**Hand-over note: visit to a university thin-film laboratory**

They need a benchtop spin coater: a machine that holds a wafer by suction, spins it under a cover, and so spreads a puddle of photoresist into an even film. Their old one splashes, and can be opened while it is still turning. Two other groups want the same, so plan for 150 a year.

**Work**
- Round wafers, 200 mm by 0.725 mm; now and then a glass disc of that size, up to 0.2 kg.
- At least 6,000 rpm, and 1,000 rpm per second with a silicon wafer.
- Wafer within 0.2 mm of the axis.
- The whole wafer stays in view while it spins.
- Recipes are set and read from the front, in gloves.

**Safety**
- At rest within 10 s of pressing stop. No opening before rest, even in a power cut.
- EN 61010-1; room at 15 to 35 °C.

**Handling**
- The cover opens with one hand, 25 N at most, and stays where it is left.
- Photoresist, PGMEA, isopropanol and ethanol get everywhere. Whatever catches the spray must come out for washing without tools.

**Place**
- It stands in a fume hood: 450 mm wide, 550 mm deep with hose stubs and open cover, 700 mm clear height with the cover in any position.
- 25 kg at most; two people lift it in.

**Services at the bench**
- Vacuum, at least 60 kPa below atmosphere, 8 mm tube.
- Nitrogen, 14 to 34 kPa, 6 mm tube.
- Drain hose 19 mm; extract hose 25 mm, about 100 L/min.
- 230 V, 2 A, IEC C13 lead.

**Money**
Works cost under €3,000, with no more than €5,000 of tooling in all.

**Our means**
A general instrument shop with machining, sheet metal, welding, assembly and test. Within reach are foundries, moulders, extruders, forgers, spinners, printers, grinders, rubber cutters, coaters, board makers and the usual catalogue houses.

The designer's answer:

**What a 200 mm wafer at speed asks**

1. **Loads.** I design for 7,000 rpm (733 rad/s), to keep a margin over 6,000.
   - A 0.2 kg disc lying 0.15 mm off centre pulls with 0.2 × 0.00015 × 733² = 16 N.
   - Chuck and wafer have about 0.0017 kg m². A motor of 0.25 N m gives 0.25 / 0.0017 = 147 rad/s², or 1,400 rpm/s.
   - They store ½ × 0.0017 × 733² = 460 J, so the cover has to be locked, not merely switched.

**Fitting it in the hood**

2. **Everything under the bowl.** Controls beside the bowl would keep the machine low. But the bowl's flange is 278 wide and a 7-inch screen 190: 468 mm before any walls, against 450. So bowl, spindle and electrics are stacked, and the screen sits on a front sloped 20°. The body is 380 wide.

3. **Motor inside the spindle.** A catalogue motor of about 60 mm with a 25 mm coupling needs 85 mm under the lower bearing, where the base leaves 63, and takes the shaft's lower end, where the vacuum enters. It would raise a lid that already swings up to 631 of the 700 mm. A belt drive stays low, but pulls sideways on the bearings. A frameless servo between the bearings costs no height, and leaves the shaft's end free for vacuum.

**A stiff spindle with a hole through it**

4. **Shaft and bearings.** A 6903 bearing above locates the shaft; a 6001 below floats on a wave spring. The shaft is 17 mm thick from the upper bearing to the hub, because the chuck overhangs there. A 12 mm shank would have (12/17)⁴, a quarter, of the stiffness. I estimate the first whirl with 0.2 kg above 9,000 rpm; this is to be tested. The vacuum lip seal runs on an 8 mm tail, at 0.004 × 733 = 2.9 m/s.

5. **Base plate.** Four 20 mm posts stand on 10 mm of 6061. The plate weighs 3.3 kg. In steel of the same thickness it would weigh 9.6 kg, and take the machine from about 21.3 to 27.6 kg, over 25.

**Holding and centring the wafer**

6. **Chuck.** It is 194 mm across, so the wafer overhangs it by 3 mm and shields its rim. Vacuum grooves reach to radius 60. At 57 kPa they grip with 57,000 × π × 0.06² = 645 N, or about 190 N of friction at 0.3, against 16 N. Pins round the rim would centre the wafer, but stand in the spray. A loose acetal gauge does it instead, and is taken out before the run.

7. **Lift-off hub.** The hub sits on a 1 in 6 cone, which centres it without play. Two pins drive it through any opposite pair of its six slots. Chuck and hub come off by hand, and the liner can follow.

**Keeping solvent out of the cabinet**

8. **Two bowls.** A fixed bowl of 0.8 mm stainless always parts wet from electric. A loose liner of 0.5 mm catches the spray, 20 mm outside the wafer's edge. Its floor falls 3° to a spout. A moulded plastic bowl would need a mould that uses up the tooling allowance, so both are spun from 304.

9. **Nothing rubs at the neck.** A fixed stem rises into the hub's skirt. Nitrogen flows up round the shaft and leaves under the skirt; a slinger below throws creeping liquid into a drained trough. The liner's cone has 4 mm round the stem, so it may stray 3.5 mm with the bowl and the welded sheet metal without touching.

10. **Drain and extract.** The spout leads to a polypropylene cup, where liquid falls to the 19 mm nipple and vapour turns up to the 25 mm one. Room air enters by a 60 mm gap at the back of the lid's gasket.

**Keeping the lid locked while the chuck turns**

11. **Lid.** It is a 22 mm aluminium plate, pocketed from below, with a toughened glass window showing 248 mm. Its weight makes 3.1 N m. Two springs lift with 2.3 N m shut and 0.3 open, and leave at most 1.0 for friction hinges that hold 1.5. So it stays at any angle, and stops at 100°.

12. **Lock.** A spring-locked bolt enters a striker on the lid. Its coil gets current only while the drive reports standstill, so a power cut leaves the lid locked. A release that came out through the deck's back could be pulled with pliers while the rotor coasts, for about a minute by estimate. So the release screw ends inside the cabinet, behind the rear panel's ten screws. The stop button cuts the drive's feed and enable line with no processor between. It latches, and its red mushroom head is 35 mm across: a hurried glove could miss a cap of 19.5 mm like the other two. The rotor brakes into 1.2 ohm: 26² / 1.2 = 560 W, against 0.75 × 733 = 550 W from peak torque.

**Making 150 a year without moulds**

- Housing and deck: 1.2 mm DC01 with two 2 mm rails and a 3 mm front panel, laser-cut, bent or rolled, welded, powder-coated. The deck's front corners are blended after welding.
- Base plate, top plate, lid, lock cup, manifold: 6061, milled. Plates start as laser blanks or plate stock.
- Spindle housings, posts, stem: 6061, turned; bearing seats and pilots in one chucking.
- Shaft: 17-4PH, gun-drilled from both ends, turned, hardened and ground between centres.
- Hub: 316, turned and balanced. Chuck: 6061, lapped, hard anodised and balanced.
- Bowl and liner: 304, spun, welded, polished.
- Gaskets: EPDM sheet and sponge, cut flat.
- Bought: motor, drive, encoder, 24 V 320 W supply, screen, buttons, valves, switches, hinges, lock solenoid, glass, trap, fan, feet and fittings.

**Order of assembly**

1. Weld and coat housing and deck.
2. Fit feet and posts to the base. Build the spindle and set it on the posts; bring the seal housing up through the base.
3. Fit the electrics, manifold and purge valve.
4. Lower the housing over the loaded base; fit drain cup, rear panel and spacer, then connect wires and tubes through the open top.
5. Fit groove gasket and deck, then the top plate with bowl, lock and release screw.
6. Push the neck collar down the stem. Plug in the fascia on the bench and screw it on; fit the hose nipples.
7. Drop in liner, hub and chuck.
8. Stand the lid on fully open, and turn in the hinge screws. The shut lid covers them.
9. Level; test earthing, vacuum, runout, speed and interlock.

**Check against the brief**

- Wafer of 200 mm: met. Glass of 0.2 kg: to be tested at speed.
- 6,000 rpm: met by a 7,000 rpm motor; whirl margin to be tested.
- 1,000 rpm/s with a silicon wafer: met, 1,400 before seal friction. The heaviest glass gets about 980.
- Centring 0.2 mm: to be tested; the gauge aims at 0.15.
- Whole wafer in view: met only from above, through the 248 mm window. The wafer lies about 81 mm below the window's rim, so from more than about 16° off the vertical (24 / 81) its near edge is hidden. At the machine's front, 180 mm nearer the user, that line is already 865 mm above the bench, over the hood's 700: missed from outside the hood. A camera in the 69 mm (700 − 631) above the lid's swing must show the wafer on a monitor outside; would that do for the laboratory?
- Set and read in gloves: to be tested with users.
- Rest within 10 s: met by calculation, 5 s with a wafer and 7 s with 0.2 kg; the last turns, with the drive's feed cut, are to be tested.
- Locked until rest: met while there is power. In a power cut the bolt holds too, and the lid waits for the mains. The rotor coasts for about a minute by estimate; the rear panel's ten screws alone take 10 × (8 − 1.5) / 0.7 = 93 turns, about 90 s with a hand key at a turn a second. A power driver is quicker, so the manual has the user pull the mains lead and wait five minutes first. To be tested: the way in is to be timed against the coasting, and the reach to the release screw, about 90 mm from the opening's top edge, is to be tried. The unscrewed panel still hangs on its tubes: the one from the vacuum port to the manifold is 88 mm long over a span of 82, and lets the panel back by only about 7 mm there until it is unplugged. Whether fingers can do that with the lid locked is to be tried too.
- EN 61010-1: missed while no latch holds the hub and nothing trips on vibration; with both, a broken wafer is to be tested. Open too: the fan draws hood air through the base's slots, 22 mm above the bench, past the drive relay's sparking contacts. Whether spilt solvent can make an explosive mixture there must be worked out before release; if so, the cabinet needs air from outside the hood. 15 to 35 °C: to be tested.
- Lid force of 25 N: missed by estimate once the gasket has set; when new, 17 N off the magnets, then about 8. That counts on the new gasket's push. As the sponge sets, the pull can near (2 × 14 × 0.287 + 0.8 + 1.5) / 0.3 = 34 N, so the catches need weaker magnets, to be tested with a new gasket and a set one.
- Lid stays put: met, 1.0 against 1.5 N m.
- Solvents: the wet path is stainless, anodised aluminium, glass, PP, acetal, PTFE and EPDM. Spills outside also reach powder coat, the screen's ABS bezel and the stop button's polyamide head, and what the chuck sucks in meets nickel-plated brass fittings. PGMEA attacks ABS, so the bezel must be of another material, such as stainless steel; the rest is to be soak-tested.
- Liner out without tools: met.
- Width 450: met, 380. Depth 550: met, 482 with stubs and about 495 with the lid open. Height 700: met, 631.
- 25 kg: met on estimate. The pieces add up to about 21.3 kg; to be weighed. It has no lifting handles: whether two people can grip the floor's edge, 32 mm above the bench, is to be tried, or handles added.
- Services: vacuum, nitrogen, drain, extract and C14 connections met; extract flow to be tested. Current 2 A: 1.3 A rated; the peak while the chuck speeds up is to be tested.
- Cost and tooling: not costed; quotes must show the €3,000 and €5,000 before release. Bent sheet, spun bowls, flat-cut gaskets and bought units serve them.

**Trade-offs I accept, and three I can't**

- The deck's sides are thin. By estimate they yield from about 295 N on the top plate, so nobody should lean on it. At a hood somebody will: sides of 2 mm would take about 295 × (2 / 1.2)² = 820 N, and their bends and weight are to be worked out.
- There is no vibration trip: a badly centred disc is caught only by use of the gauge. At 2 mm off, 0.2 kg pulls with 0.2 × 0.002 × 733² = 215 N, more than the 190 N of grip, so a vibration sensor on the spindle must stop the run while it is still slow; its place, its wiring and its input on the controller board are to be worked out, and its level is to be tested.
- No latch holds the hub down, only its weight and about 5 N of vacuum. A breaking disc takes the vacuum away and throws the chuck out of balance, so a latch freed by hand must hold the hub; its load, and room for it beside the hub's pins and O-ring, are to be worked out.
- The window has no dosing hole; liquid is dosed with the lid open.

The model below still lacks the vibration sensor, the hub latch, the camera, the thicker deck sides, the weaker magnets and the new bezel. It can't be released without all six, nor before the question of solvent vapour in the cabinet is settled, the quotes are in and the laboratory has answered on the camera.

design.py (build123d, millimetres) builds the pieces and their assembly, and ends with product, the parts list, where each made piece names the folder of its shop programs. Part 1 of 5:

FILE: design.py
"""Benchtop spin coater for 200 mm substrates. The origin lies on the bench, under the spindle."""
import math

from build123d import *


def sin(degrees):
    return math.sin(math.radians(degrees))


def cos(degrees):
    return math.cos(math.radians(degrees))


def tan(degrees):
    return math.tan(math.radians(degrees))


def grid(pitch_x, pitch_y, at=(0, 0)):
    """The four corners of a rectangle."""
    return [(at[0] + i * pitch_x / 2, at[1] + j * pitch_y / 2) for i in (1, -1) for j in (-1, 1)]


def both_sides(points):
    """Places on the right, then their mirror images."""
    return [(side * x, y) for side in (1, -1) for x, y in points]


def circle(diameter, count, start=0, at=(0, 0)):
    """Even places on a pitch circle."""
    return [(at[0] + diameter / 2 * cos(start + 360 * k / count), at[1] + diameter / 2 * sin(start + 360 * k / count)) for k in range(count)]


# ---------------------------------------------------------------- sizes
# Threads and holes
PITCH = {2.5: 0.45, 3: 0.5, 4: 0.7, 5: 0.8, 6: 1.0, 8: 1.25}
CLEAR = {2.5: 2.9, 3: 3.4, 4: 4.5, 5: 5.5, 6: 6.6, 8: 9.0}
CLINCH_HOLE, SINK, WASHER = {3: 4.2, 4: 5.4}, {3: 6.72, 4: 8.96}, {4: 0.8, 6: 1.6}
G18, G18_PITCH, G18_DRILL, PORT_DEPTH = 9.73, 0.907, 8.8, 8  # ISO 228 G1/8
FINE_PITCH, RELIEF_W, RELIEF_DEPTH = 1.5, 3, 1.2  # turned threads, and the groove that each ends in
PANEL_PLAY, CUTOUT_PLAY = 0.3, 0.5  # over the threaded neck and over the case of a unit that sits in a panel
C03, C05, C1 = -0.3, -0.5, -1  # chamfers, as the third size of a profile's corner

# Housing
WIDTH, BACK_Y = 380, 161
FLOOR_Z, SEAM_Z, SEAM_Y = 32, 259.5, -202
SLOPE, FACE_LENGTH, NOSE_R, CORNER_R = 20, 228, 36, 8
FRONT_T, FRONT_CORNER_R = 3, 3.5  # the front's edge is rounded over its whole thickness
SHEET, BEND_R = 1.2, 1.2
FLANGE, MITRE_GAP = 22, 0.4
SIDE_X, WALL_X, FOLD_R = WIDTH / 2, WIDTH / 2 - SHEET, BEND_R + SHEET
CHIN = (SEAM_Z - FACE_LENGTH * cos(SLOPE) - FLOOR_Z) / sin(SLOPE)  # the undercut, from the front face to the floor
CHIN_Y = SEAM_Y - FACE_LENGTH * sin(SLOPE) + CHIN * cos(SLOPE)
FLOOR_OPENING, FLOOR_OPENING_Y, FLOOR_OPENING_R = (324, 344), -37, 10
HORN_LAND = 3  # cut off the tip of the nose's horns
FRONT = Plane((0, SEAM_Y, SEAM_Z), x_dir=(1, 0, 0), z_dir=(0, -cos(SLOPE), sin(SLOPE)))
FRONT_INSIDE, FRONT_INSIDE_Y = FRONT.offset(-FRONT_T), SEAM_Y + FRONT_T / cos(SLOPE)

# Base and feet
BASE_SIZE, BASE_Y, BASE_T, BASE_FRONT_R, BASE_REAR_R = (354, 388), -42, 10, 65, 10
BASE_Z = FLOOR_Z - BASE_T
BASE_SCREWS = [(x, y) for x in (170, -170) for y in (-170, -35, 100)] + [(x, y) for x in (95, 0, -95) for y in (-226, 144)]
FEET = [(136, -217), (-136, -217), (152, 123), (-152, 123)]
FOOT_D, FOOT_PAD = 44, 2
FOOT_NECK_Z, FOOT_THREAD_Z, FOOT_HEIGHT, FOOT_HOLE = 12, 16, 38, 10
VENT_SLOT, VENT_PITCH, VENT_COUNT, VENT_POCKET = (50, 4), 9, 10, (58, 96, 7)
SERVICE_HOLE, COVER_D, COVER_T, COVER_SCREWS = 66, 90, 1.5, circle(78, 2)  # the seal housing comes out downward
BASE_POCKET, BASE_POCKET_AT = (130, 56, 6), (-42, -184)  # lightens the plate between the front feet, where it is least bent

# Deck
GROOVE, GROOVE_DEPTH, GROOVE_FRONT_Y = 5, 3, -198
SPACER_OPENING, SPACER_OPENING_Y, OPENING_R = (337, 325), -22.5, 6
GROOVE_GASKET_W, GROOVE_GASKET_T, SPACER_R = 5, 7, 2
DECK_Z, TOP_Z, TOP_T = SEAM_Z + GROOVE, 319, 4
BROW_Y, BROW_SLOPE, BROW_R = -200.5, 15, 25
TOP_FRONT_Y, TOP_GAP, TOP_EDGE_R = -161, 1, 3  # one blend runs up the brow's ends and on round the top plate
RAIL_Y, RAIL_T, RAIL_LIP, RAIL_LAP, SIDE_RAIL_W = 127, 2, 30, 14, 20
RAIL_SCREW_Y, KEY_HOLE = 139, 9.5  # a key reaches the deck screws through the rails
FRONT_RAIL_Y, SEAM_SEAL, SEAM_SQUEEZE = 169, (2 * WALL_X, 5, 3.5), 0.6  # the front rail reaches under the seam, and carries its seal
DECK_SCREW_X, BACK_DECK_SCREW = 176, (82, 147)
RIGHT_DECK_SCREWS = [*((DECK_SCREW_X, y) for y in (-RAIL_SCREW_Y, 0, RAIL_SCREW_Y)), BACK_DECK_SCREW]
DECK_SCREWS = both_sides(RIGHT_DECK_SCREWS)
TOP_SCREW = (160, 137)  # under the lid's corners
TOP_SCREWS = grid(2 * TOP_SCREW[0], 2 * TOP_SCREW[1])

# Fascia, screen and buttons
FASCIA_SIZE, FASCIA_T, FASCIA_R, FASCIA_GAP = (310, 174), 3, 6, 0.6
FASCIA_DROP = 102  # its middle, down the slope from the groove
FASCIA_SCREWS, FASCIA_SINK = grid(296, 160), 5.5
FRAME_LAP, FRAME_OPENING, FRAME_R = 12, (282, 152), 8
FASCIA_REBATE, FASCIA_GASKET_W, FASCIA_GASKET_T = (4, 1), 4, 1.5  # width and depth of the gasket's room, round the fascia's back
FASCIA = FRONT_INSIDE.location * Pos(0, -FASCIA_DROP)
SCREEN_X, SCREEN_SIZE, SCREEN_PROUD, SCREEN_RECESS, DISPLAY_SIZE = 28, (190, 130), 9, (180, 120, 1), (166, 104)
SCREEN_CASE, SCREEN_DEPTH, DISPLAY_SEAT, DISPLAY_T, DISPLAY_GAP = (178, 118), 30, 3, 2, 1
SCREEN_CLAMPS, CLAMP_DEPTH = grid(120, SCREEN_CASE[1] + 11), 16
BUTTONS = [(-110, 40 * k - 1) for k in (1, 0, -1)]
BUTTON_D, BUTTON_THREAD, BUTTON_CAP_D, BUTTON_PROUD, BUTTON_TRAVEL = 32, 25, 19.5, 5, 2
STOP_HEAD_D, STOP_HEAD_Z, STOP_HEAD_T = 35, 6.5, 8  # pressed home, the mushroom head still clears the button's ring by 1.1

# Lid and window
LID_SIZE, LID_T, LID_R, LID_EDGE_R, LID_Z = (334, 290), 22, 8, 2, 320
LID_SKIN, LID_POCKET, LID_BRIDGE, LID_WALL, POCKET_R = 3, (162, 129), 72, 4, 5.5
TRIM_D, TRIM_SUNK, WINDOW_D, MOUTH_EDGE_R = 260, 1.5, 248, 3
LID_BORE, WINDOW_BORE, TRIM_LIP = TRIM_D + 0.5, 266.4, 3.5
GLASS_D, GLASS_T = 262, 4
GLAZING_T, GLAZING_FITTED = 1.5, 1
RING_D, RING_T, RING_SEAT = 284, 3, 9.5  # the clamp ring, and its seat above the lid's underside
RING_BORE, RING_SCREWS, RING_THREAD = RING_D + 0.8, circle(274.5, 8, 22.5), 6.5
GLASS_Z = LID_Z + RING_SEAT + GLAZING_FITTED
TRIM_Z = GLASS_Z + GLASS_T + GLAZING_FITTED
LID_GASKET_D, LID_GASKET_BORE, LID_GASKET_T, AIR_GAP = 266, 256, 5, 60
HANDLE_SIZE, HANDLE_R, HANDLE_EDGE_R, HANDLE_Z = (88, 9, 6), 4, 2, 335
FINGER_NOTCH = (84, 30, 3)  # in the lid's lower edge, under the handle
HANDLE_SCREWS, HANDLE_THREAD, HANDLE_WALL, HANDLE_POCKET = circle(60, 2), 6, 7, (14, 20, 18.5)
BUMPERS, BUMPER_SEAT = [(120, -138), (-120, -138)], (8.5, 2)
LID_SWITCH, SWITCH_THREAD, SWITCH_MAGNET = (155, -32), (8, 1), (4, 2)  # so small that the reed opens before a finger fits under the lid
CATCHES, CATCH_MAGNET = [(100, -137), (-100, -137)], (12, 3)  # pairs, each of about 14 N, that draw the lid down on its gasket
SWITCH_SEAT, CATCH_SEAT = [(diameter + 0.2, depth) for diameter, depth in (SWITCH_MAGNET, CATCH_MAGNET)]
HINGE_X, HINGE_Y, HINGE_Z, LID_OPEN = 72, 149.5, 327, 100
HINGE_LEAF, LEAF_HEIGHT, HINGE_BARREL, HINGE_BORE, HINGE_SHAFT = 2.5, 13.5, 6.2, 4, 4.05  # the shaft over its knurl
HINGE_FOOT, FOOT_START, TOE, KNUCKLE, KNUCKLE_R, HEEL = 4.5, -12, 17, 14, 4, 8.5  # the block's toe reaches under the lid
LEAF_SEAT, LEAF_SEAT_Y, LEAF_DROP = (52, 14), LID_SIZE[1] / 2 - HINGE_LEAF, 2.5  # the leaves lie flush in the lid's rear edge
HINGE_REACH = HINGE_Y - LEAF_SEAT_Y  # from the hinge's axis to the lid
LEAF_SCREW_X, LEAF_SCREW_Z = 18, 334
BLOCK_HOLES, TOE_POCKET = [(-6, -12), (26, -12)], (62, 28, 7.5)  # the shut lid covers these screws: they are turned with it open and the springs slack
LEAF_SCREWS = [(h * HINGE_X + s * LEAF_SCREW_X, LEAF_SCREW_Z) for h in (1, -1) for s in (1, -1)]
HINGE_SCREWS = both_sides([(HINGE_X + x, HINGE_Y + y) for x, y in BLOCK_HOLES])
LUG_X, LUG_W, ARBOR_SEAT, ARBOR_D, ARBOR_LENGTH, ARBOR_HEAD = 32, 7, 5, 9, 39, 1.5  # a lug on each hinge block carries a spring's arbor
# Both springs lift with 2.3 N m shut and 0.3 open, against 3.1 of weight: 1.0 at most is left for hinges that hold 1.5
SPRING_WIRE, SPRING_R, SPRING_COILS, SPRING_PITCH, SPRING_LEG, SPRING_WOUND = 2.4, 6.2, 13.5, 2.5, 19, 115  # wound up so many degrees when shut
SPRING_X, SPRING_NOTCH = HINGE_X + LUG_X + LUG_W + ARBOR_LENGTH / 2, (ARBOR_LENGTH + 6, 46, 2 * HINGE_Z - TOP_Z - LID_Z)
SPRING_SPLAY = math.degrees(math.asin((HINGE_Z - TOP_Z - SPRING_R - SPRING_WIRE / 2) / SPRING_LEG))
SPRING_TURNS = SPRING_COILS - SPRING_SPLAY / 180

# Lid lock: places count from the striker's tongue
LOCK_AT, LOCK_Z, LOCK_T, LOCK_R = (155, 0), 298, 3, 3
STRIKER_SIZE, STRIKER_SCREWS, STRIKER_EYE, STRIKER_TIP = (13, 27), [(0, 12), (0, 22)], 8, 8
STRIKER_SEAT, STRIKER_SEAT_Y = (20, 42, 7), 9
STRIKER_SLOT, STRIKER_SLOT_Y, STRIKER_SLOT_R, KERB_W, KERB_H = (15, 14), -2.5, 4.5, 1.5, 4  # the tongue swings forward as the lid rises
LOCK_CUP, LOCK_CUP_FLOOR, LOCK_SCREWS = (24, 39, 33), 5, circle(31, 2, 90, (0, STRIKER_SLOT_Y))
LOCK_GASKET_W, LOCK_GASKET_T, LOCK_GASKET_FITTED = 3, 1, 0.8  # it lies in a recess, and the cup seats on metal
SENSOR_LENGTH, SENSOR_Z = 30, LOCK_Z - STRIKER_TIP - 1  # the striker's sensor looks up at its tip
SOLENOID_D, SOLENOID_LENGTH, SOLENOID_THREAD, SOLENOID_NOSE, SOLENOID_Y = 19, 40, 12, 17, 22
BOLT_D, BOLT_STROKE, BOLT_TIP, BOLT_TAIL = 6, 6, 24.5, 49  # its ends count from the solenoid's shoulder
RELEASE_LENGTH, RELEASE_THREAD = 25, 9  # the screw ends inside the cabinet, where pliers reach it only with the rear panel off
RELEASE_Y = LOCK_AT[1] + SOLENOID_Y + BOLT_TAIL - RELEASE_THREAD + 1 + RELEASE_LENGTH
STRIKER_Z, SOLENOID_AT = LID_Z + STRIKER_SEAT[2], (LOCK_AT[0], LOCK_AT[1] + SOLENOID_Y, LOCK_Z)
LOCK_CUP_Z, LOCK_FACE_Y = TOP_Z - TOP_T, STRIKER_SLOT_Y + LOCK_CUP[1] / 2

# Bowl and liner: inside radii and levels
BOWL_T, LINER_T, BOWL_FLANGE_D = 0.8, 0.5, 278
BOWL_GASKET_T, BOWL_GASKET_FITTED, BOWL_GASKET_HOLE = 4.5, 3, 8  # a thin nut on each stud sets the squeeze
RIM_Z = TOP_Z + BOWL_GASKET_FITTED + BOWL_T
MOUTH_R, STEP_Z, BOWL_R, LEDGE_Z, LEDGE_DROP, WELL_R = 124, 307, 120, 250, 5, 113
GUTTER_Z, LINER_FOOT_R, LINER_PLAY, WELD_PLAY = 195, 109, 0.8, 0.1
LINER_Z, LINER_FLOOR_Z, FLOOR_FALL = GUTTER_Z + LINER_T, 206, 3  # the liner's floor falls so many degrees toward its spout
LINER_FLOOR = Pos(0, 0, LINER_FLOOR_Z) * Rot(-FLOOR_FALL, 0, 0)
# Housing, deck and bowl may stray 3.5 any way from the spindle: the liner's cone has 4 round the stem, and 5.5 above and below
HOOD_R, HOOD_BORE, HOOD_TOP_R, HOOD_Z, HOOD_DEPTH, HOOD_SLOPE = 40, 30, 16.5, 217.5, 15, 15  # the liner's cone
CONE_R, CONE_TOP_R, CONE_Z, NECK_D = 46, 37, 202, 56
BOWL_STUDS, TOP_BORE = circle(265, 6), 2 * (MOUTH_R + 2)
NECK_GASKET, SPIGOT_GASKET, COLLAR_T = (70, 47), (46, 24.5), 2  # rubber collars, stretched by 2%: each slides to where it seats

# Drain and exhaust
DRAIN_Y, DRAIN_WALL, SPOUT_D, SPOUT_LENGTH, SPIGOT_D, SPIGOT_LENGTH = 95, 1, 20, 20, 25, 45
CUP_SIZE, CUP_R, CUP_BORE, CUP_Z, CUP_FLOOR_Z, CUP_PLAY = (46, 92), 3, 36, 102, 125, 1
CUP_TOP_Z, CUP_BACK_Y = GUTTER_Z - 6.5, DRAIN_Y - CUP_SIZE[0] / 2 + CUP_SIZE[1]
CUP_PILLARS, CUP_STUD, WEEP_AT = [(0, 90), (0, 124)], 12, (108, 160)
PIPE_PITCH, PIPE_DEPTH, PIPE_LEAD, NIPPLE_LENGTH = 1.814, 12, 1, 38
DRAIN_NIPPLE, DRAIN_Z, DRAIN_FALL = (20.96, 15, 19, 22), 126, 5  # ISO 7 R1/2, bore, hose, across flats
EXHAUST_NIPPLE, EXHAUST_Z = (26.44, 20, 25, 27), 170  # ISO 7 R3/4, likewise
DRAIN_MOUTH = Plane((0, CUP_BACK_Y, DRAIN_Z), (1, 0, 0), (0, cos(DRAIN_FALL), -sin(DRAIN_FALL)))
EXHAUST_MOUTH = Plane((0, CUP_BACK_Y, EXHAUST_Z), (1, 0, 0), (0, 1, 0))

# Spindle: levels above the bench
CHUCK_D, CHUCK_Z = 194, 256  # wafer chuck 200: 6 under the wafer
CHUCK_GROOVES, GROOVE_W, GROOVE_H, CHUCK_BORE, BOSS_D = (15, 30, 45, 60), 1, 0.5, 3, 38  # radii of the vacuum grooves: 650 N at 57 kPa
NOTCH_ANGLE, NOTCH_W, NOTCH_ROOT = 45, 30, 68  # two notches bare the wafer's back for fingertips or a bent wand
CHUCK_BLANK_D, CHUCK_RIM = CHUCK_D + 1, 3
WAFER_D, GAUGE_D, GAUGE_LENGTH, GAUGE_HEIGHT, GAUGE_LIP, GAUGE_AT = 200, 220, 140, 18, (4, 3), (-60, 92)  # the centring gauge lies behind the machine
HUB_Z, HUB_TOP_Z, SKIRT_Z, HUB_D, SKIRT_BORE = 226.5, 249, 223.5, 34, 30
HUB_THREAD, HUB_NECK_Z, REGISTER_D, REGISTER_Z = 24, 239, 26, 235.5
SET_SCREW_Z, SET_SCREW_LENGTH, DOG = 240.8, 8, (2, 1.5)  # their dogs stand behind the hub's thread
GLAND_W, GLAND_DEPTH, HUB_RING_Z, FACE_GLAND_R = 2, 1.15, 243, 6  # for O-rings of 1.5 cord
TAPER, TAPER_Z, HUB_GLAND_DEPTH = 6, 233.5, 1.28  # the hub seats on a cone of 1 in 6, ISO 1119
PIN_Z, PIN_D, PIN_LENGTH, PIN_ROOT = 231, 3, 6, 2.3  # the two pins stop short of the bore, and span 16.6: stem, slinger, cap and bearing pass over them
SLOT_W, SLOT_REACH, SLOT_MOUTH, SLOT_COUNT = 3.2, 9, 8.8, 6  # the mouths of the hub's slots meet in ridges
SHAFT_Z, SHAFT_TOP_Z, SHAFT_BORE, CENTRE_D = 68, 248.5, 4, 5.5
BORE_STEP_Z = 220  # above it the shaft's bore is as narrow as the chuck's
JOURNAL_D, ROTOR_SEAT_D, COLLAR_D, TAIL_D, UNDERCUT = 12, 14, 20, 8, (1.1, 0.2)
SHANK_D, SHANK_TOP_Z = 17, 225  # from the upper bearing to the hub: with 0.2 kg on the chuck the first whirl lies above 9000 rpm
SLIP, BOND = 0.01, 0.02  # a side, off the inner part of a sliding and of a bonded fit
BEARING_D, BEARING_W, LOWER_BEARING_Z = 28, 8, 95  # 6001
UPPER_BEARING_D, UPPER_BEARING_W, UPPER_BEARING_Z = 30, 7, 164  # 6903
CIRCLIP_T, CIRCLIP_GROOVE = 1, (1.1, 0.4)  # DIN 471 for a shaft of 17
STEM_D, STEM_THREAD, STEM_TOP_Z, STEM_SHOULDER_Z, SLINGER_Z = 48, 40, 225, 209, 195
SPANNER_HOLES, SPANNER_HOLE = circle(36, 2), (4, 2.5)  # for a face spanner
STEM_SEAT, STEM_RING = (40.4, 3.5), (37.5, 1.8)  # the O-ring in the thread's relief seals the trough
CAP_D, CAP_SIZE, CAP_Z, CAP_TOP_Z, TROUGH_Z, NECK_Z = 136, 100, 170, 183, 193, 198
PORT_Z, WEEP_R, WEEP_D = 178, 15, 2.5
PURGE_ORIFICE, LAND_GAP, BREATHER_D, BREATHER_Z = 0.7, 0.1, 4, 173.2  # 2 l/min at 10 kPa, 4 at 34; what passes the land leaves by the breather, not through the bearing
BARREL_Z, BARREL_D, BARREL_BORE = 100, 68, 58
STATOR_Z, STATOR_D, STACK, END_TURNS, LEAD_Z, LEAD_HOLE = 120, 60, 30, 8, 114, 10
END_CAP_Z, END_CAP_D, END_CAP_SIZE, END_CAP_BORE, ENCODER_Z, ENCODER_ROOM, PLUG_WINDOW = 88, 88, 70, 18, 86, 46, 16
SEAL_HOUSING_Z, SEAL_HOUSING_D, SEAL_FLANGE_Z, SEAL_FLANGE_D, CHAMBER_Z, CHAMBER_D = 55, 30, 74, 62, 66, 12
SEAL_Z, SEAL_D, SEAL_W, SEAL_GRIP, CHAMBER_POINT = 72, 18, 5, 0.15, 140
POSTS, POST_D, POST_THREAD, POST_SEAT, POST_PILOT = grid(80, 80), 20, 18, (10, 2.5), (9.9, 2)
TIE_SCREWS, RETAINER_SCREWS, RETAINER_D, RETAINER_BORE, RETAINER_T = circle(76, 4, 45), circle(38, 3, 60), 48, 25, 2
SEAL_SCREWS, ENCODER_SCREWS, M3_DEPTH = circle(53, 4, 45), circle(36, 2, 90), 7
WAVE_SPRING, END_FLOAT = 2, 0.3  # the spring's fitted height, and the room above the floating bearing
LOWER_RETAINER_Z = LOWER_BEARING_Z + BEARING_W + END_FLOAT

# Electrics and pneumatics on the base
SUPPLY_AT, SUPPLY_SIZE, SUPPLY_SCREWS = (-42, -147), (215, 115, 30), grid(150, 50)
DRIVE_AT, DRIVE_SIZE, DRIVE_SCREWS = (-108, -8), (76, 118, 34), grid(50, 110)
RESISTOR_AT, RESISTOR_SCREWS = (-72, 104), [(-20, -10.7), (20, 10.7)]
BOARD_AT, BOARD_SIZE, BOARD_R, BOARD_T, BOARD_LIFT, BOARD_SCREWS, BOARD_HOLE = (115, -115), (80, 120), 3, 1.6, 8, grid(70, 110), 3.2
EARTH_STUDS, RING_LUG, LOCK_WASHER = [(-130, 95), (-120, -78), (-122, 122), (-152, 72)], 0.8, 0.5
MANIFOLD_AT, MANIFOLD_SIZE, MANIFOLD_SCREWS = (124, 32), (62, 30, 20), circle(52, 2)
MANIFOLD_R, MANIFOLD_PORT_X, MANIFOLD_PORT_Z, MANIFOLD_BORE_DEPTH, VALVE_BORE = 2, 10, 9, 19, 3
VALVE_SCREWS, VALVE_BASE, VALVE_SEAT, VALVE_LIFT, POPPET_LENGTH = circle(36, 2), 14, 8, 1.5, 20
PURGE_VALVE_AT, PURGE_VALVE, PURGE_VALVE_SCREWS, PURGE_PORT_Z, PURGE_SEAT = (78, 22), (22, 36, 20), circle(14, 2), 10, 14
RELAY_AT, RELAY_SIZE, RELAY_SCREWS = (-15, -70), (32, 27, 28), circle(43, 2)
RELAY_TABS = {"relay in": (-10, 6, 6.3), "relay out": (-10, -6, 6.3), "coil plus": (10, 6, 4.8), "coil minus": (10, -6, 4.8)}  # x, y, width

# Rear panel: places are (x, z)
REAR_Z, REAR_OPENING, REAR_SIZE, PANEL_T, PANEL_R = 142, (310, 188), (340, 216), 1.5, 5
RIGHT_REAR_SCREWS = [*((163, REAR_Z + dz) for dz in (-85, 0, 85)), *((45, REAR_Z + dz) for dz in (-101, 101))]
REAR_SCREWS = both_sides(RIGHT_REAR_SCREWS)
INLET_AT, INLET_BODY, INLET_SCREWS = (-118, 105), (28, 48, 50), circle(40, 2)
FAN_AT, FAN_SIZE, FAN_T, FAN_SCREWS = (-75, 190), 60, 25, grid(50, 50)
GRILLE_D, GRILLE_ROWS = 58, range(-24, 25, 6)
VACUUM_PORT, PURGE_PORT, PORT_THREAD = (140, 66), (18, 66), 14
VACUUM_SWITCH, PURGE_SWITCH, SWITCH_CASE, SWITCH_PLUG = (94, 212), (134, 212), (30, 30, 24), (10, 11)
FUSE_AT, FUSE_LENGTH, FUSE_TABS = (-135, 165), 42, {"fuse in": 3.5, "fuse out": -3.5}
REMOTE_AT, REMOTE_BODY, REMOTE_SCREWS, REMOTE_FLANGE = (-30, 66), (19.3, 10.7, 5), circle(25, 2), 1  # D-sub 9, IEC 60807-3
REMOTE_CUTOUT, JACK_HOLE, JACK_THREAD = (20.5, 11.7), 3.2, (2.84, 0.635)  # 4-40 UNC
REAR_EARTH = (-70, 90)
REAR_Y = BACK_Y + PANEL_T
FITTING_LENGTH, ELBOW_REACH, ELBOW_DROP, ELBOW_HOLE = 16, 14, 22, 13
TRAP_ON, TRAP_HEAD, TRAP_SCREW_X = (76, 122), (40, 36, 26), 12  # the trap hangs outside, where its jar is seen and unscrewed clear of the electrics
TRAP_AT = (TRAP_ON[0], REAR_Y + TRAP_HEAD[1] / 2, TRAP_ON[1])
TRAP_SCREWS, TRAP_ELBOWS = circle(2 * TRAP_SCREW_X, 2, at=TRAP_ON), circle(TRAP_HEAD[0] + 2 * ELBOW_REACH, 2, 180, TRAP_ON)

# Cable tie mounts: what each sticks on, and its plane, with x along the wires
TIE_LIFT, SUPPLY_TOP = 8, FLOOR_Z + SUPPLY_SIZE[2]
SCREEN_BACK, SCREEN_SOCKET = FASCIA * Pos(SCREEN_X, 0, FASCIA_T - SCREEN_DEPTH), (70, 25)
TIE_MOUNTS = {
    "mains rear": ("Left side-1", Plane((-WALL_X, 20, 105), (0, -1, 0), (1, 0, 0))),
    "mains front": ("Left side-1", Plane((-WALL_X, -60, 105), (0, -1, 0), (1, 0, 0))),
    "feed left": ("Power supply-1", Plane((-110, -185, SUPPLY_TOP), (1, 0, 0), (0, 0, 1))),
    "feed right": ("Power supply-1", Plane((30, -185, SUPPLY_TOP), (1, 0, 0), (0, 0, 1))),
    "link left": ("Power supply-1", Plane((-40, -101, SUPPLY_TOP), (1, 0, 0), (0, 0, 1))),
    "link right": ("Power supply-1", Plane((35, -101, SUPPLY_TOP), (1, 0, 0), (0, 0, 1))),
    "buttons": ("Touch screen-1", Plane(SCREEN_BACK * Pos(-50, -25) * Rot(180, 0, 0))),
    "button loom": ("Touch screen-1", Plane(SCREEN_BACK * Pos(25, -30) * Rot(180, 0, 0))),
    "lid high": ("Right side-1", Plane((WALL_X, -75, 165), (0, 0, -1), (-1, 0, 0))),
    "lid leads": ("Top plate-1", Plane((150, -70, TOP_Z - TOP_T), (0, -1, 0), (0, 0, -1))),
    "lid low": ("Right side-1", Plane((WALL_X, -75, 110), (0, 0, -1), (-1, 0, 0))),
    "screen back": ("Touch screen-1", Plane(SCREEN_BACK * Pos(70, -45) * Rot(180, 0, 90))),
    "fuse": ("Left side-1", Plane((-WALL_X, 15, 160), (0, 1, 0), (1, 0, 0))),
    "switches high": ("Right side-1", Plane((WALL_X, 70, 215), (0, -1, 0), (-1, 0, 0))),
    "switches low": ("Right side-1", Plane((WALL_X, 5, 125), (0, 0, -1), (-1, 0, 0))),
    "fan panel": ("Rear panel-1", Plane((-45, BACK_Y, 115), (0, 0, -1), (0, -1, 0))),
    "fan rear": ("Base plate-1", Plane((0, 68, FLOOR_Z), (1, 0, 0), (0, 0, 1))),
    "fan front": ("Base plate-1", Plane((58, -18, FLOOR_Z), (0, -1, 0), (0, 0, 1))),
}
LID_PLUG, PANEL_PLUG = (160, -100, 215), (-45, 95, 100)  # the plug pairs at which top plate and rear panel part from the wiring
WELD_STUD_FLANGE, WELD_STUD_FOOT, WELD_STUD_LENGTH = 5.5, 0.8, 12  # ISO 13918 PT M4
EARTH_POINTS = {  # a stud for each earth wire's end: the bare face round it, with x the way that the wire leaves
    **{name: Plane((*at, FLOOR_Z), way, (0, 0, 1))
       for (name, way), at in zip({"inlet": (0, -1, 0), "supply": (-1, 0, 0), "to panel": (1, 0, 0), "to housing": (0, -1, 0)}.items(), EARTH_STUDS)},
    "panel": Plane((REAR_EARTH[0], BACK_Y, REAR_EARTH[1]), (0, 0, -1), (0, -1, 0)),
    **{name: Plane((WELD_STUD_FOOT - WALL_X, y, z), way, (1, 0, 0)) for name, y, z, way in (
        ("housing", -15, 62, (0, 1, 0)), ("to bowl", -105, 165, (0, 1, 0)), ("to fascia", -155, 165, (0, 0, 1)), ("to deck", -115, 205, (0, 0, 1)), ("deck", -60, 283, (0, -1, 0)))},
    "bowl": Plane((-70, -70, GUTTER_Z - BOWL_T - WELD_STUD_FOOT), (-1, 0, 0), (0, 0, -1)),
    "fascia": Plane(FASCIA * Pos(-85, -66, -WELD_STUD_FOOT) * Rot(0, 180, 0)),
}
BOARD_SOCKETS = {  # their middles on the controller board
    "J1": (-29, -39), "J2": (20, -51), "J3": (-8, -51), "J4": (-11.5, 38), "J5": (35, 32), "J6": (20, 52), "J7": (2, 52), "J8": (-20, 52), "J10": (-29, 38),
    "J11": (-32, 26), "J12": (-32, 18),
}
BUTTON_NETS = [  # for each button: both sides of its contact, then of its lamp
    "+24V_F", "KEY_POWER", "+24V_SW", "GND", "+24V_SW", "KEY_VACUUM", "+24V_SW", "LAMP_VACUUM", "+24V_SW", "STOP_OK", "+24V_SW", "LAMP_STOP",
]
LID_NETS = [  # both sides of the reed, of the bolt's contact and of its coil; then supply and output of the striker's sensor
    "+24V_SW", "LID_SHUT", "STRIKER_IN", "LID_LOCKED", "+24V_STILL", "UNLOCK", "STOP_OK", "GND", "STRIKER_IN",
]
VALVE_NETS, PURGE_NETS, RELAY_NETS = ["+24V_STILL", "VENT", "+24V_SW", "GRIP"], ["+24V_SW", "PURGE"], ["STOP_OK", "GND"]
PANEL_NETS = ["+24V_SW", "GND", "FAN_TACHO", "REMOTE_TX", "REMOTE_RX", "GND"]
SWITCH_NETS = ["+24V_SW", "VACUUM_OK", "GND", "+24V_SW", "PURGE_OK", "GND"]

UP = (Align.CENTER, Align.CENTER, Align.MIN)
DOWN = (Align.CENTER, Align.CENTER, Align.MAX)


# ---------------------------------------------------------------- features
def moved(points, at):
    return [(x + at[0], y + at[1]) for x, y in points]


def level(z):
    return Plane.XY.offset(z)


def upright(y):
    """A plane across the machine at y, on which places are (x, z). It looks to the front."""
    return Plane.XZ.offset(-y)


def outline(points, plane=Plane.XZ):
    """A closed sketch; a corner (u, v, r) is rounded by r, or chamfered if r is negative."""
    with BuildSketch(plane) as sketch:
        with BuildLine():
            Polyline(*[p[:2] for p in points], close=True)
        make_face()
        for u, v, r in (p for p in points if len(p) == 3):
            corner = sketch.vertices().sort_by_distance((u, v, 0))[0]
            if r > 0:
                fillet(corner, r)
            else:
                chamfer(corner, -r)
    return sketch.sketch


def rounded(plane, size, radius, at=(0, 0)):
    """The sketch of a rectangle with round corners."""
    with BuildSketch(plane) as sketch, Locations(at):
        RectangleRounded(*size[:2], radius)
    return sketch.sketch


def turned(points, datum=0):
    """Revolves a profile of radii and levels, with the datum's level as the piece's z = 0."""
    revolve(outline([(r, z - datum, *rest) for r, z, *rest in points]), Axis.Z)


def sheet_section(points, thickness, plane=Plane.XZ):
    """The section of a sheet that lies on the left of a line; a corner (u, v, r) is bent with that inside radius."""
    spots = [Vector(*p[:2]) for p in points]
    ways = [(b - a).normalized() for a, b in zip(spots, spots[1:])]
    near, far = [], []
    for p, spot, before, after in zip(points, spots, ways[:1] + ways, ways + ways[-1:]):
        across = spot + Vector(0, 0, 1).cross(before + after) * (thickness / (1 + before.dot(after)))
        left = before.cross(after).Z > 0
        near.append((spot.X, spot.Y, *[r + thickness * left for r in p[2:]]))
        far.append((across.X, across.Y, *[r + thickness * (not left) for r in p[2:]]))
    return outline(near + far[::-1], plane)


def holes(plane, points, diameter, depth):
    """Holes from a plane: along its normal, or against it if the depth is negative."""
    with Locations(plane), Locations(*points):
        Cylinder(diameter / 2, abs(depth), align=UP if depth > 0 else DOWN, mode=Mode.SUBTRACT)


def tapped(plane, points, size, depth):
    """Blind tapped holes, drilled three pitches deeper than the thread."""
    holes(plane, points, size, depth)
    holes(plane, points, round(size - PITCH[size], 2), depth + math.copysign(3 * PITCH[size], depth))


def setback(bend):
    """From the sharp corner of a fold to where its radius begins."""
    return FOLD_R * tan(bend / 2)


def flange(start, end, up, bend=90, mitres=(True, True)):
    """A flange with its fold, along the edge of a wall. Seen from its outer face it lies on the left."""
    edge, back = Vector(end) - Vector(start), setback(bend)
    plane = Plane(start, x_dir=edge, z_dir=(0, 0, up))
    first, last = [(back + MITRE_GAP) * m for m in mitres]
    first_tip, last_tip = [(FLANGE + MITRE_GAP) * m for m in mitres]
    with BuildPart() as part:
        flat = outline([(first, back), (edge.length - last, back), (edge.length - last_tip, FLANGE), (first_tip, FLANGE)], plane)
        extrude(flat, SHEET, dir=-plane.z_dir)
        root = part.faces().sort_by(Axis((0, 0, 0), plane.y_dir))[0]
        revolve(root, Axis(plane.from_local_coords((0, back, -FOLD_R)), plane.x_dir), bend)
    return part.part


def hexagon(plane, across, height, mode=Mode.ADD):
    with BuildSketch(plane) as sketch:
        RegularPolygon(across / 2, 6, major_radius=False)
    extrude(sketch.sketch, height, mode=mode)


def make_ring(outside, bore, height, edge=0):
    with BuildPart() as part:
        with BuildSketch():
            Circle(outside / 2)
            Circle(bore / 2, mode=Mode.SUBTRACT)
        extrude(amount=height)
        if edge:
            chamfer(part.edges().filter_by(GeomType.CIRCLE), edge)
    return part.part


# ---------------------------------------------------------------- base and housing
BASE_HOLES = [(CLEAR[4], BASE_SCREWS + moved(SUPPLY_SCREWS, SUPPLY_AT) + moved(PURGE_VALVE_SCREWS, PURGE_VALVE_AT)), (4, EARTH_STUDS), (CLEAR[6], CUP_PILLARS)]
BASE_THREADS = [
    (8, FEET), (4, moved(DRIVE_SCREWS, DRIVE_AT) + moved(MANIFOLD_SCREWS, MANIFOLD_AT) + COVER_SCREWS),
    (3, moved(RESISTOR_SCREWS, RESISTOR_AT) + moved(BOARD_SCREWS, BOARD_AT) + moved(RELAY_SCREWS, RELAY_AT)),
]
VENTS = moved([(0, VENT_PITCH * (k - (VENT_COUNT - 1) / 2)) for k in range(VENT_COUNT)], BOARD_AT)


def base_plan(z):
    half, front, back = BASE_SIZE[0] / 2, BASE_Y - BASE_SIZE[1] / 2, BASE_Y + BASE_SIZE[1] / 2
    return outline([(-half, front, BASE_FRONT_R), (half, front, BASE_FRONT_R), (half, back, BASE_REAR_R), (-half, back, BASE_REAR_R)], level(z))


def vent_pocket():
    return rounded(Plane.XY, VENT_POCKET, POCKET_R, BOARD_AT)


def base_pocket():
    return rounded(Plane.XY, BASE_POCKET, POCKET_R, BASE_POCKET_AT)


def make_base_plate():
    """Thick, so that the spindle on its posts has no critical speed within its range; cooling air comes in through its slots"""
    with BuildPart() as part:
        extrude(base_plan(0), BASE_T)
        extrude(vent_pocket(), VENT_POCKET[2], mode=Mode.SUBTRACT)
        extrude(base_pocket(), BASE_POCKET[2], mode=Mode.SUBTRACT)
        with BuildSketch(), Locations(*VENTS):
            SlotOverall(*VENT_SLOT)
        extrude(amount=BASE_T, mode=Mode.SUBTRACT)
        holes(Plane.XY, [(0, 0)], SERVICE_HOLE, BASE_T)
        holes(Plane.XY, POSTS, CLEAR[6], BASE_T)
        holes(level(BASE_T - POST_SEAT[1]), POSTS, *POST_SEAT)
        for diameter, points in BASE_HOLES + BASE_THREADS:
            holes(Plane.XY, points, diameter, BASE_T)
    return part.part


def make_service_cover():
    """Shuts the opening under the spindle, through which the lip seal is changed"""
    with BuildPart() as part:
        Cylinder(COVER_D / 2, COVER_T, align=UP)
        holes(Plane.XY, COVER_SCREWS, CLEAR[4], COVER_T)
    return part.part


def make_floor():
    """The rim that closes the housing round the base plate; its front corners follow the nose."""
    half, sweep = WALL_X, NOSE_R / sin(SLOPE)
    front, back = CHIN_Y + SHEET * sin(SLOPE), BACK_Y - SHEET
    with BuildPart() as part:
        with BuildSketch():
            add(outline([(-half, CHIN_Y + sweep), (half, CHIN_Y + sweep), (half, back, CORNER_R - SHEET), (-half, back, CORNER_R - SHEET)], Plane.XY))
            with Locations((0, CHIN_Y + sweep)):
                Rectangle(WIDTH - 2 * NOSE_R, 2 * (CHIN_Y + sweep - front))
                with GridLocations(WIDTH - 2 * NOSE_R, 0, 2, 1):
                    Ellipse(NOSE_R - SHEET, CHIN_Y + sweep - front)
            with Locations((0, FLOOR_OPENING_Y)):
                RectangleRounded(*FLOOR_OPENING, FLOOR_OPENING_R, mode=Mode.SUBTRACT)
        extrude(amount=SHEET)
        holes(Plane.XY, BASE_SCREWS, CLINCH_HOLE[4], SHEET)
        holes(Plane.XY, FEET[:2], FOOT_HOLE, SHEET)
    return part.part


def make_right_side():
    """One side of the housing and half of its back."""
    with BuildPart() as part:
        wall = sheet_section([(SIDE_X, SEAM_Y - FACE_LENGTH), (SIDE_X, BACK_Y, CORNER_R - SHEET), (0, BACK_Y)], SHEET, level(FLOOR_Z))
        extrude(wall, SEAM_Z - FOLD_R - FLOOR_Z, dir=(0, 0, 1))
        split(bisect_by=FRONT_INSIDE, keep=Keep.BOTTOM)
        split(bisect_by=Plane(FRONT.from_local_coords((0, NOSE_R - FACE_LENGTH)), z_dir=FRONT.y_dir), keep=Keep.TOP)
        add(flange((SIDE_X, FRONT_INSIDE_Y, SEAM_Z), (SIDE_X, BACK_Y, SEAM_Z), 1, mitres=(False, True)))
        add(flange((SIDE_X, BACK_Y, SEAM_Z), (0, BACK_Y, SEAM_Z), 1, mitres=(True, False)))
        with BuildSketch(upright(BACK_Y)), Locations((0, REAR_Z)):
            RectangleRounded(*REAR_OPENING, OPENING_R)
        extrude(amount=SHEET, mode=Mode.SUBTRACT)
        holes(upright(BACK_Y), RIGHT_REAR_SCREWS, CLINCH_HOLE[4], SHEET)
        holes(level(SEAM_Z), RIGHT_DECK_SCREWS, CLINCH_HOLE[4], -SHEET)
    return part.part


def make_left_side():
    with BuildPart() as part:
        mirror(make_right_side(), Plane.YZ)
    return part.part


def front_plan():
    """The outline of the front face; the blend along its top runs out level with the groove."""
    top = FRONT_T * (1 - tan((90 - SLOPE) / 2))
    return outline([(-SIDE_X, top, FRONT_CORNER_R), (-SIDE_X, -FACE_LENGTH, NOSE_R), (SIDE_X, -FACE_LENGTH, NOSE_R), (SIDE_X, top, FRONT_CORNER_R)], Plane.XY)


def fascia_window():
    return rounded(Plane.XY, [size + 2 * FASCIA_GAP for size in FASCIA_SIZE], FASCIA_R + FASCIA_GAP, (0, -FASCIA_DROP))


def make_front_panel():
    """Its edge blends into the sides and the nose, which are welded to its back. z = 0 is its face."""
    with BuildPart() as part:
        extrude(front_plan(), 2 * FRONT_T, dir=(0, 0, -1))
        fillet(part.edges().group_by(Axis.Z)[-1], FRONT_T)
        split(bisect_by=level(-FRONT_T))
        extrude(fascia_window(), -FRONT_T, mode=Mode.SUBTRACT)
    return part.part


def make_nose():
    """The undercut below the front face, rolled up at both ends; its horns run out in the floor."""
    half, depth = SIDE_X - NOSE_R, CHIN - FRONT_T
    with BuildLine(FRONT_INSIDE) as arc:
        CenterArc((half, NOSE_R - FACE_LENGTH), NOSE_R, -90, 90)
    rolled = Face.extrude(arc.line.edge(), FRONT.z_dir * (HORN_LAND - depth - NOSE_R / tan(SLOPE)))
    skin = rolled - Pos(0, SEAM_Y, FLOOR_Z) * Box(2 * WIDTH, WIDTH, WIDTH, align=DOWN)
    with BuildPart() as part:
        with BuildSketch(FRONT_INSIDE), Locations((0, SHEET / 2 - FACE_LENGTH)):
            Rectangle(2 * half, SHEET)
        extrude(amount=-depth)
        horn = thicken(skin, SHEET, normal_override=(-1, 0, 1))
        mirror(horn, Plane.YZ)
    return part.part


def make_fascia_frame():
    """Welded behind the front panel, tight along the top and to both side flanges: a seat for the fascia, and a flange under the deck"""
    half, bottom = SIDE_X - FLANGE, -FASCIA_DROP - FASCIA_SIZE[1] / 2 - FRAME_LAP
    top = FRONT_T * tan(SLOPE) - setback(90 - SLOPE)
    with BuildPart() as part:
        with BuildSketch(FRONT_INSIDE):
            add(outline([(-half, top), (-half, bottom, FRAME_R), (half, bottom, FRAME_R), (half, top)], Plane.XY))
            with Locations((0, -FASCIA_DROP)):
                RectangleRounded(*FRAME_OPENING, FRAME_R, mode=Mode.SUBTRACT)
        extrude(amount=-SHEET)
        add(flange((-half, FRONT_INSIDE_Y, SEAM_Z), (half, FRONT_INSIDE_Y, SEAM_Z), 1, 90 - SLOPE, mitres=(False, False)))
        holes(Plane(FASCIA), FASCIA_SCREWS, CLINCH_HOLE[3], -SHEET)
    return part.part


def fascia_plan(inset=0):
    return rounded(Plane.XY, [size - 2 * inset for size in FASCIA_SIZE], FASCIA_R - inset)


def cut_fascia():
    with BuildPart() as part:
        with BuildSketch():
            RectangleRounded(*FASCIA_SIZE, FASCIA_R)
            with Locations((SCREEN_X, 0)):
                RectangleRounded(SCREEN_CASE[0] + 1, SCREEN_CASE[1] + 1, 1, mode=Mode.SUBTRACT)
        extrude(amount=FASCIA_T)
        holes(Plane.XY, BUTTONS, BUTTON_THREAD + PANEL_PLAY, FASCIA_T)
        with Locations(level(FASCIA_T)), Locations(*FASCIA_SCREWS):
            CounterSinkHole(CLEAR[3] / 2, FASCIA_SINK / 2, counter_sink_angle=90)
    return part.part


def make_fascia():
    """Its back seats on the frame, and so sets the squeeze of the gasket in its rebate."""
    width, depth = FASCIA_REBATE
    with BuildPart() as part:
        add(cut_fascia())
        extrude(fascia_plan(-FASCIA_GAP) - fascia_plan(width), depth, mode=Mode.SUBTRACT)
    return part.part


def make_fascia_gasket():
    """The floor of the gap round the fascia: what runs down the front stays outside"""
    with BuildPart() as part:
        extrude(fascia_plan(-FASCIA_GAP) - fascia_plan(FASCIA_GASKET_W - FASCIA_GAP), FASCIA_GASKET_T)
    return part.part


def make_rear_panel():
    """Carries the inlet, the drive's fuse, the fan behind its slots, the remote socket, the trap, and the ports with their switches; the drain cup reaches through it"""
    with BuildPart() as part:
        with BuildSketch(Plane.XZ):
            with Locations((0, REAR_Z)):
                RectangleRounded(*REAR_SIZE, PANEL_R)
            for at, (width, height, _) in ((INLET_AT, INLET_BODY), (VACUUM_SWITCH, SWITCH_CASE), (PURGE_SWITCH, SWITCH_CASE)):
                with Locations(at):
                    RectangleRounded(width + CUTOUT_PLAY, height + CUTOUT_PLAY, 1, mode=Mode.SUBTRACT)
            with Locations(REMOTE_AT):
                RectangleRounded(*REMOTE_CUTOUT, 1, mode=Mode.SUBTRACT)
                SlotCenterPoint((0, 0), REMOTE_SCREWS[0], JACK_HOLE, mode=Mode.SUBTRACT)
            with Locations((0, (CUP_Z + CUP_TOP_Z) / 2)):
                RectangleRounded(CUP_SIZE[0] + 2 * CUP_PLAY, CUP_TOP_Z - CUP_Z + 2 * CUP_PLAY, 1, mode=Mode.SUBTRACT)
            for rise in GRILLE_ROWS:
                with Locations((FAN_AT[0], FAN_AT[1] + rise)):
                    SlotOverall(round(2 * math.sqrt((GRILLE_D / 2) ** 2 - rise ** 2)), VENT_SLOT[1], mode=Mode.SUBTRACT)
        extrude(amount=PANEL_T)
        holes(Plane.XZ, REAR_SCREWS + moved(FAN_SCREWS, FAN_AT) + TRAP_SCREWS, CLEAR[4], PANEL_T)
        holes(Plane.XZ, TRAP_ELBOWS, ELBOW_HOLE, PANEL_T)
        holes(Plane.XZ, moved(INLET_SCREWS, INLET_AT), CLINCH_HOLE[3], PANEL_T)
        holes(Plane.XZ, [VACUUM_PORT, PURGE_PORT, FUSE_AT], PORT_THREAD + PANEL_PLAY, PANEL_T)
        holes(Plane.XZ, [REAR_EARTH], 4, PANEL_T)
    return part.part


# ---------------------------------------------------------------- deck
def groove_plan(inset, radius):
    """The outline of the groove's floor, or one so far inside it."""
    back = BACK_Y - GROOVE_DEPTH
    return rounded(Plane.XY, (WIDTH - 2 * (GROOVE_DEPTH + inset), back - GROOVE_FRONT_Y - 2 * inset), radius, (0, (back + GROOVE_FRONT_Y) / 2))


def make_groove_gasket():
    """The floor of the groove round the machine; it keeps what runs off the deck out of the cabinet."""
    with BuildPart() as part:
        extrude(groove_plan(0, CORNER_R - GROOVE_DEPTH) - groove_plan(GROOVE_GASKET_W, SPACER_R), GROOVE_GASKET_T)
    return part.part

def make_groove_spacer():
    """Carries the deck on the housing, inside the gasket, and sets its squeeze"""
    with BuildPart() as part:
        extrude(groove_plan(GROOVE_GASKET_W + PANEL_PLAY, SPACER_R), GROOVE)
        extrude(rounded(Plane.XY, SPACER_OPENING, OPENING_R, (0, SPACER_OPENING_Y)), GROOVE, mode=Mode.SUBTRACT)
        holes(Plane.XY, DECK_SCREWS, CLEAR[4], GROOVE)
    return part.part


BROW_TOP_Y, BROW_BACK_Y = BROW_Y + (TOP_Z - DECK_Z) * tan(BROW_SLOPE), TOP_FRONT_Y - TOP_GAP


def cheek(low):
    """The end of the brow, from a level up."""
    front = BROW_Y + (low - DECK_Z) * tan(BROW_SLOPE)
    return outline([(front, low), (BROW_BACK_Y, low), (BROW_BACK_Y, TOP_Z), (BROW_TOP_Y, TOP_Z, BROW_R)], Plane.YZ.offset(SIDE_X))


def brow_blends():
    """What is milled off both ends of the brow, once they are welded from inside."""
    with BuildPart() as blended:
        square = extrude(cheek(DECK_Z), WIDTH, dir=(-1, 0, 0))
        fillet(blended.edges().filter_by(Plane.YZ).filter_by(lambda e: e.center().Z > DECK_Z + 1 and e.center().Y < BROW_BACK_Y - 1), TOP_EDGE_R)
    return square - blended.part


def folded_deck_side():
    low, high = DECK_Z + FOLD_R, TOP_Z - TOP_T - TOP_GAP
    with BuildPart() as part:
        wall = sheet_section([(SIDE_X, BROW_BACK_Y), (SIDE_X, BACK_Y, CORNER_R - SHEET), (0, BACK_Y)], SHEET, level(low))
        extrude(wall, high - low, dir=(0, 0, 1))
        extrude(cheek(low), SHEET, dir=(-1, 0, 0))
        add(flange((SIDE_X, BACK_Y, DECK_Z), (SIDE_X, BROW_Y, DECK_Z), -1))
        add(flange((0, BACK_Y, DECK_Z), (SIDE_X, BACK_Y, DECK_Z), -1, mitres=(False, True)))
        holes(level(DECK_Z), RIGHT_DECK_SCREWS, CLEAR[5], SHEET)  # wide, so that the deck can be set flush with the housing
    return part.part


def make_right_deck_side():
    with BuildPart() as part:
        add(folded_deck_side())
        add(brow_blends(), mode=Mode.SUBTRACT)
    return part.part


def make_left_deck_side():
    with BuildPart() as part:
        mirror(folded_deck_side(), Plane.YZ)
        add(brow_blends(), mode=Mode.SUBTRACT)
    return part.part


def rolled_brow():
    bend = 90 + BROW_SLOPE
    foot = (BROW_Y + setback(bend) * sin(BROW_SLOPE), DECK_Z + setback(bend) * cos(BROW_SLOPE))
    with BuildPart() as part:
        section = sheet_section([(BROW_BACK_Y, TOP_Z), (BROW_TOP_Y, TOP_Z, BROW_R - SHEET), foot], SHEET, Plane.YZ)
        extrude(section, WALL_X, both=True)
        add(flange((SIDE_X, BROW_Y, DECK_Z), (-SIDE_X, BROW_Y, DECK_Z), -1, bend))
    return part.part


def make_brow():
    """The deck's rolled front."""
    with BuildPart() as part:
        add(rolled_brow())
        add(brow_blends(), mode=Mode.SUBTRACT)
    return part.part


def rail_holes(nuts=(), keys=()):
    holes(Plane.XY, [*both_sides([TOP_SCREW]), *nuts], CLINCH_HOLE[4], -RAIL_T)
    holes(Plane.XY, both_sides([(DECK_SCREW_X, RAIL_SCREW_Y), *keys]), KEY_HOLE, -RAIL_T)


def make_front_rail():
    """A channel across the deck, welded at both ends: it carries the top plate"""
    with BuildPart() as part:
        extrude(sheet_section([(FRONT_RAIL_Y, -RAIL_LAP), (FRONT_RAIL_Y, 0, BEND_R), (RAIL_Y, 0, BEND_R), (RAIL_Y, -RAIL_LIP)], RAIL_T, Plane.YZ), WALL_X, both=True)
        rail_holes()
    return part.part


def make_seam_seal():
    """A soft rubber strip, squeezed between rail and brow; the top plate's edge presses on it and shuts the seam"""
    with BuildPart() as part:
        Box(*SEAM_SEAL, align=(Align.CENTER, Align.MAX, Align.MIN))
    return part.part


def make_rear_rail():
    """Takes the hinges; its short leg ends before the deck's round corners, and is spot-welded to the deck's back"""
    back, half = BACK_Y - SHEET, SIDE_X - CORNER_R
    with BuildPart() as part:
        extrude(sheet_section([(back - BEND_R - RAIL_T, 0), (RAIL_Y, 0, BEND_R), (RAIL_Y, -RAIL_LIP)], RAIL_T, Plane.YZ), WALL_X, both=True)
        chamfer(part.edges().filter_by(Axis.Z).group_by(Axis.Y)[-1], CORNER_R / 2)
        extrude(sheet_section([(back, -RAIL_LAP), (back, 0, BEND_R), (RAIL_SCREW_Y, 0)], RAIL_T, Plane.YZ), half, both=True)
        rail_holes(HINGE_SCREWS, [BACK_DECK_SCREW])
    return part.part


def make_side_rail():
    """Spot-welded inside the deck's side, it closes the frame on which the top plate lies"""
    with BuildPart() as part:
        extrude(sheet_section([(WALL_X, -RAIL_LAP), (WALL_X, 0, BEND_R), (WALL_X - SIDE_RAIL_W, 0)], SHEET), RAIL_Y - MITRE_GAP, both=True)
        holes(Plane.XY, [(DECK_SCREW_X, 0)], KEY_HOLE, -SHEET)
    return part.part


def top_plate_plan(z):
    return outline([(-SIDE_X, TOP_FRONT_Y), (SIDE_X, TOP_FRONT_Y), (SIDE_X, BACK_Y, CORNER_R), (-SIDE_X, BACK_Y, CORNER_R)], level(z))


def striker_slot(z, over=0, at=(0, 0)):
    """The lock cup's pocket, or an outline so far round it."""
    return rounded(level(z), [size + 2 * over for size in STRIKER_SLOT], STRIKER_SLOT_R + over, (at[0], at[1] + STRIKER_SLOT_Y))


def kerb_hole(z):
    return striker_slot(z, KERB_W + PANEL_PLAY, LOCK_AT)


def make_top_plate():
    with BuildPart() as part:
        extrude(top_plate_plan(0), TOP_T)
        fillet(part.edges().group_by(Axis.Z)[-1].sort_by(Axis.Y)[1:], TOP_EDGE_R)
        holes(Plane.XY, [(0, 0)], TOP_BORE, TOP_T)
        holes(Plane.XY, BOWL_STUDS + HINGE_SCREWS, CLEAR[4], TOP_T)
        holes(Plane.XY, [LID_SWITCH], SWITCH_THREAD[0], TOP_T)
        holes(level(TOP_T - CATCH_SEAT[1]), CATCHES, *CATCH_SEAT)
        extrude(kerb_hole(0), TOP_T, mode=Mode.SUBTRACT)
        for size, points in ((4, TOP_SCREWS), (3, moved(LOCK_SCREWS, LOCK_AT))):
            with Locations(level(TOP_T)), Locations(*points):
                CounterSinkHole(CLEAR[size] / 2, SINK[size] / 2, counter_sink_angle=90)
    return part.part


# ---------------------------------------------------------------- bowl and drain
BOWL_PROFILE = [  # the inside, from the centre hole to the flange; heights above the gutter
    (CONE_R - 4, 0), (MOUTH_R, 0, 5), (MOUTH_R, RIM_Z - GUTTER_Z, 2), (BOWL_FLANGE_D / 2, RIM_Z - GUTTER_Z),
]
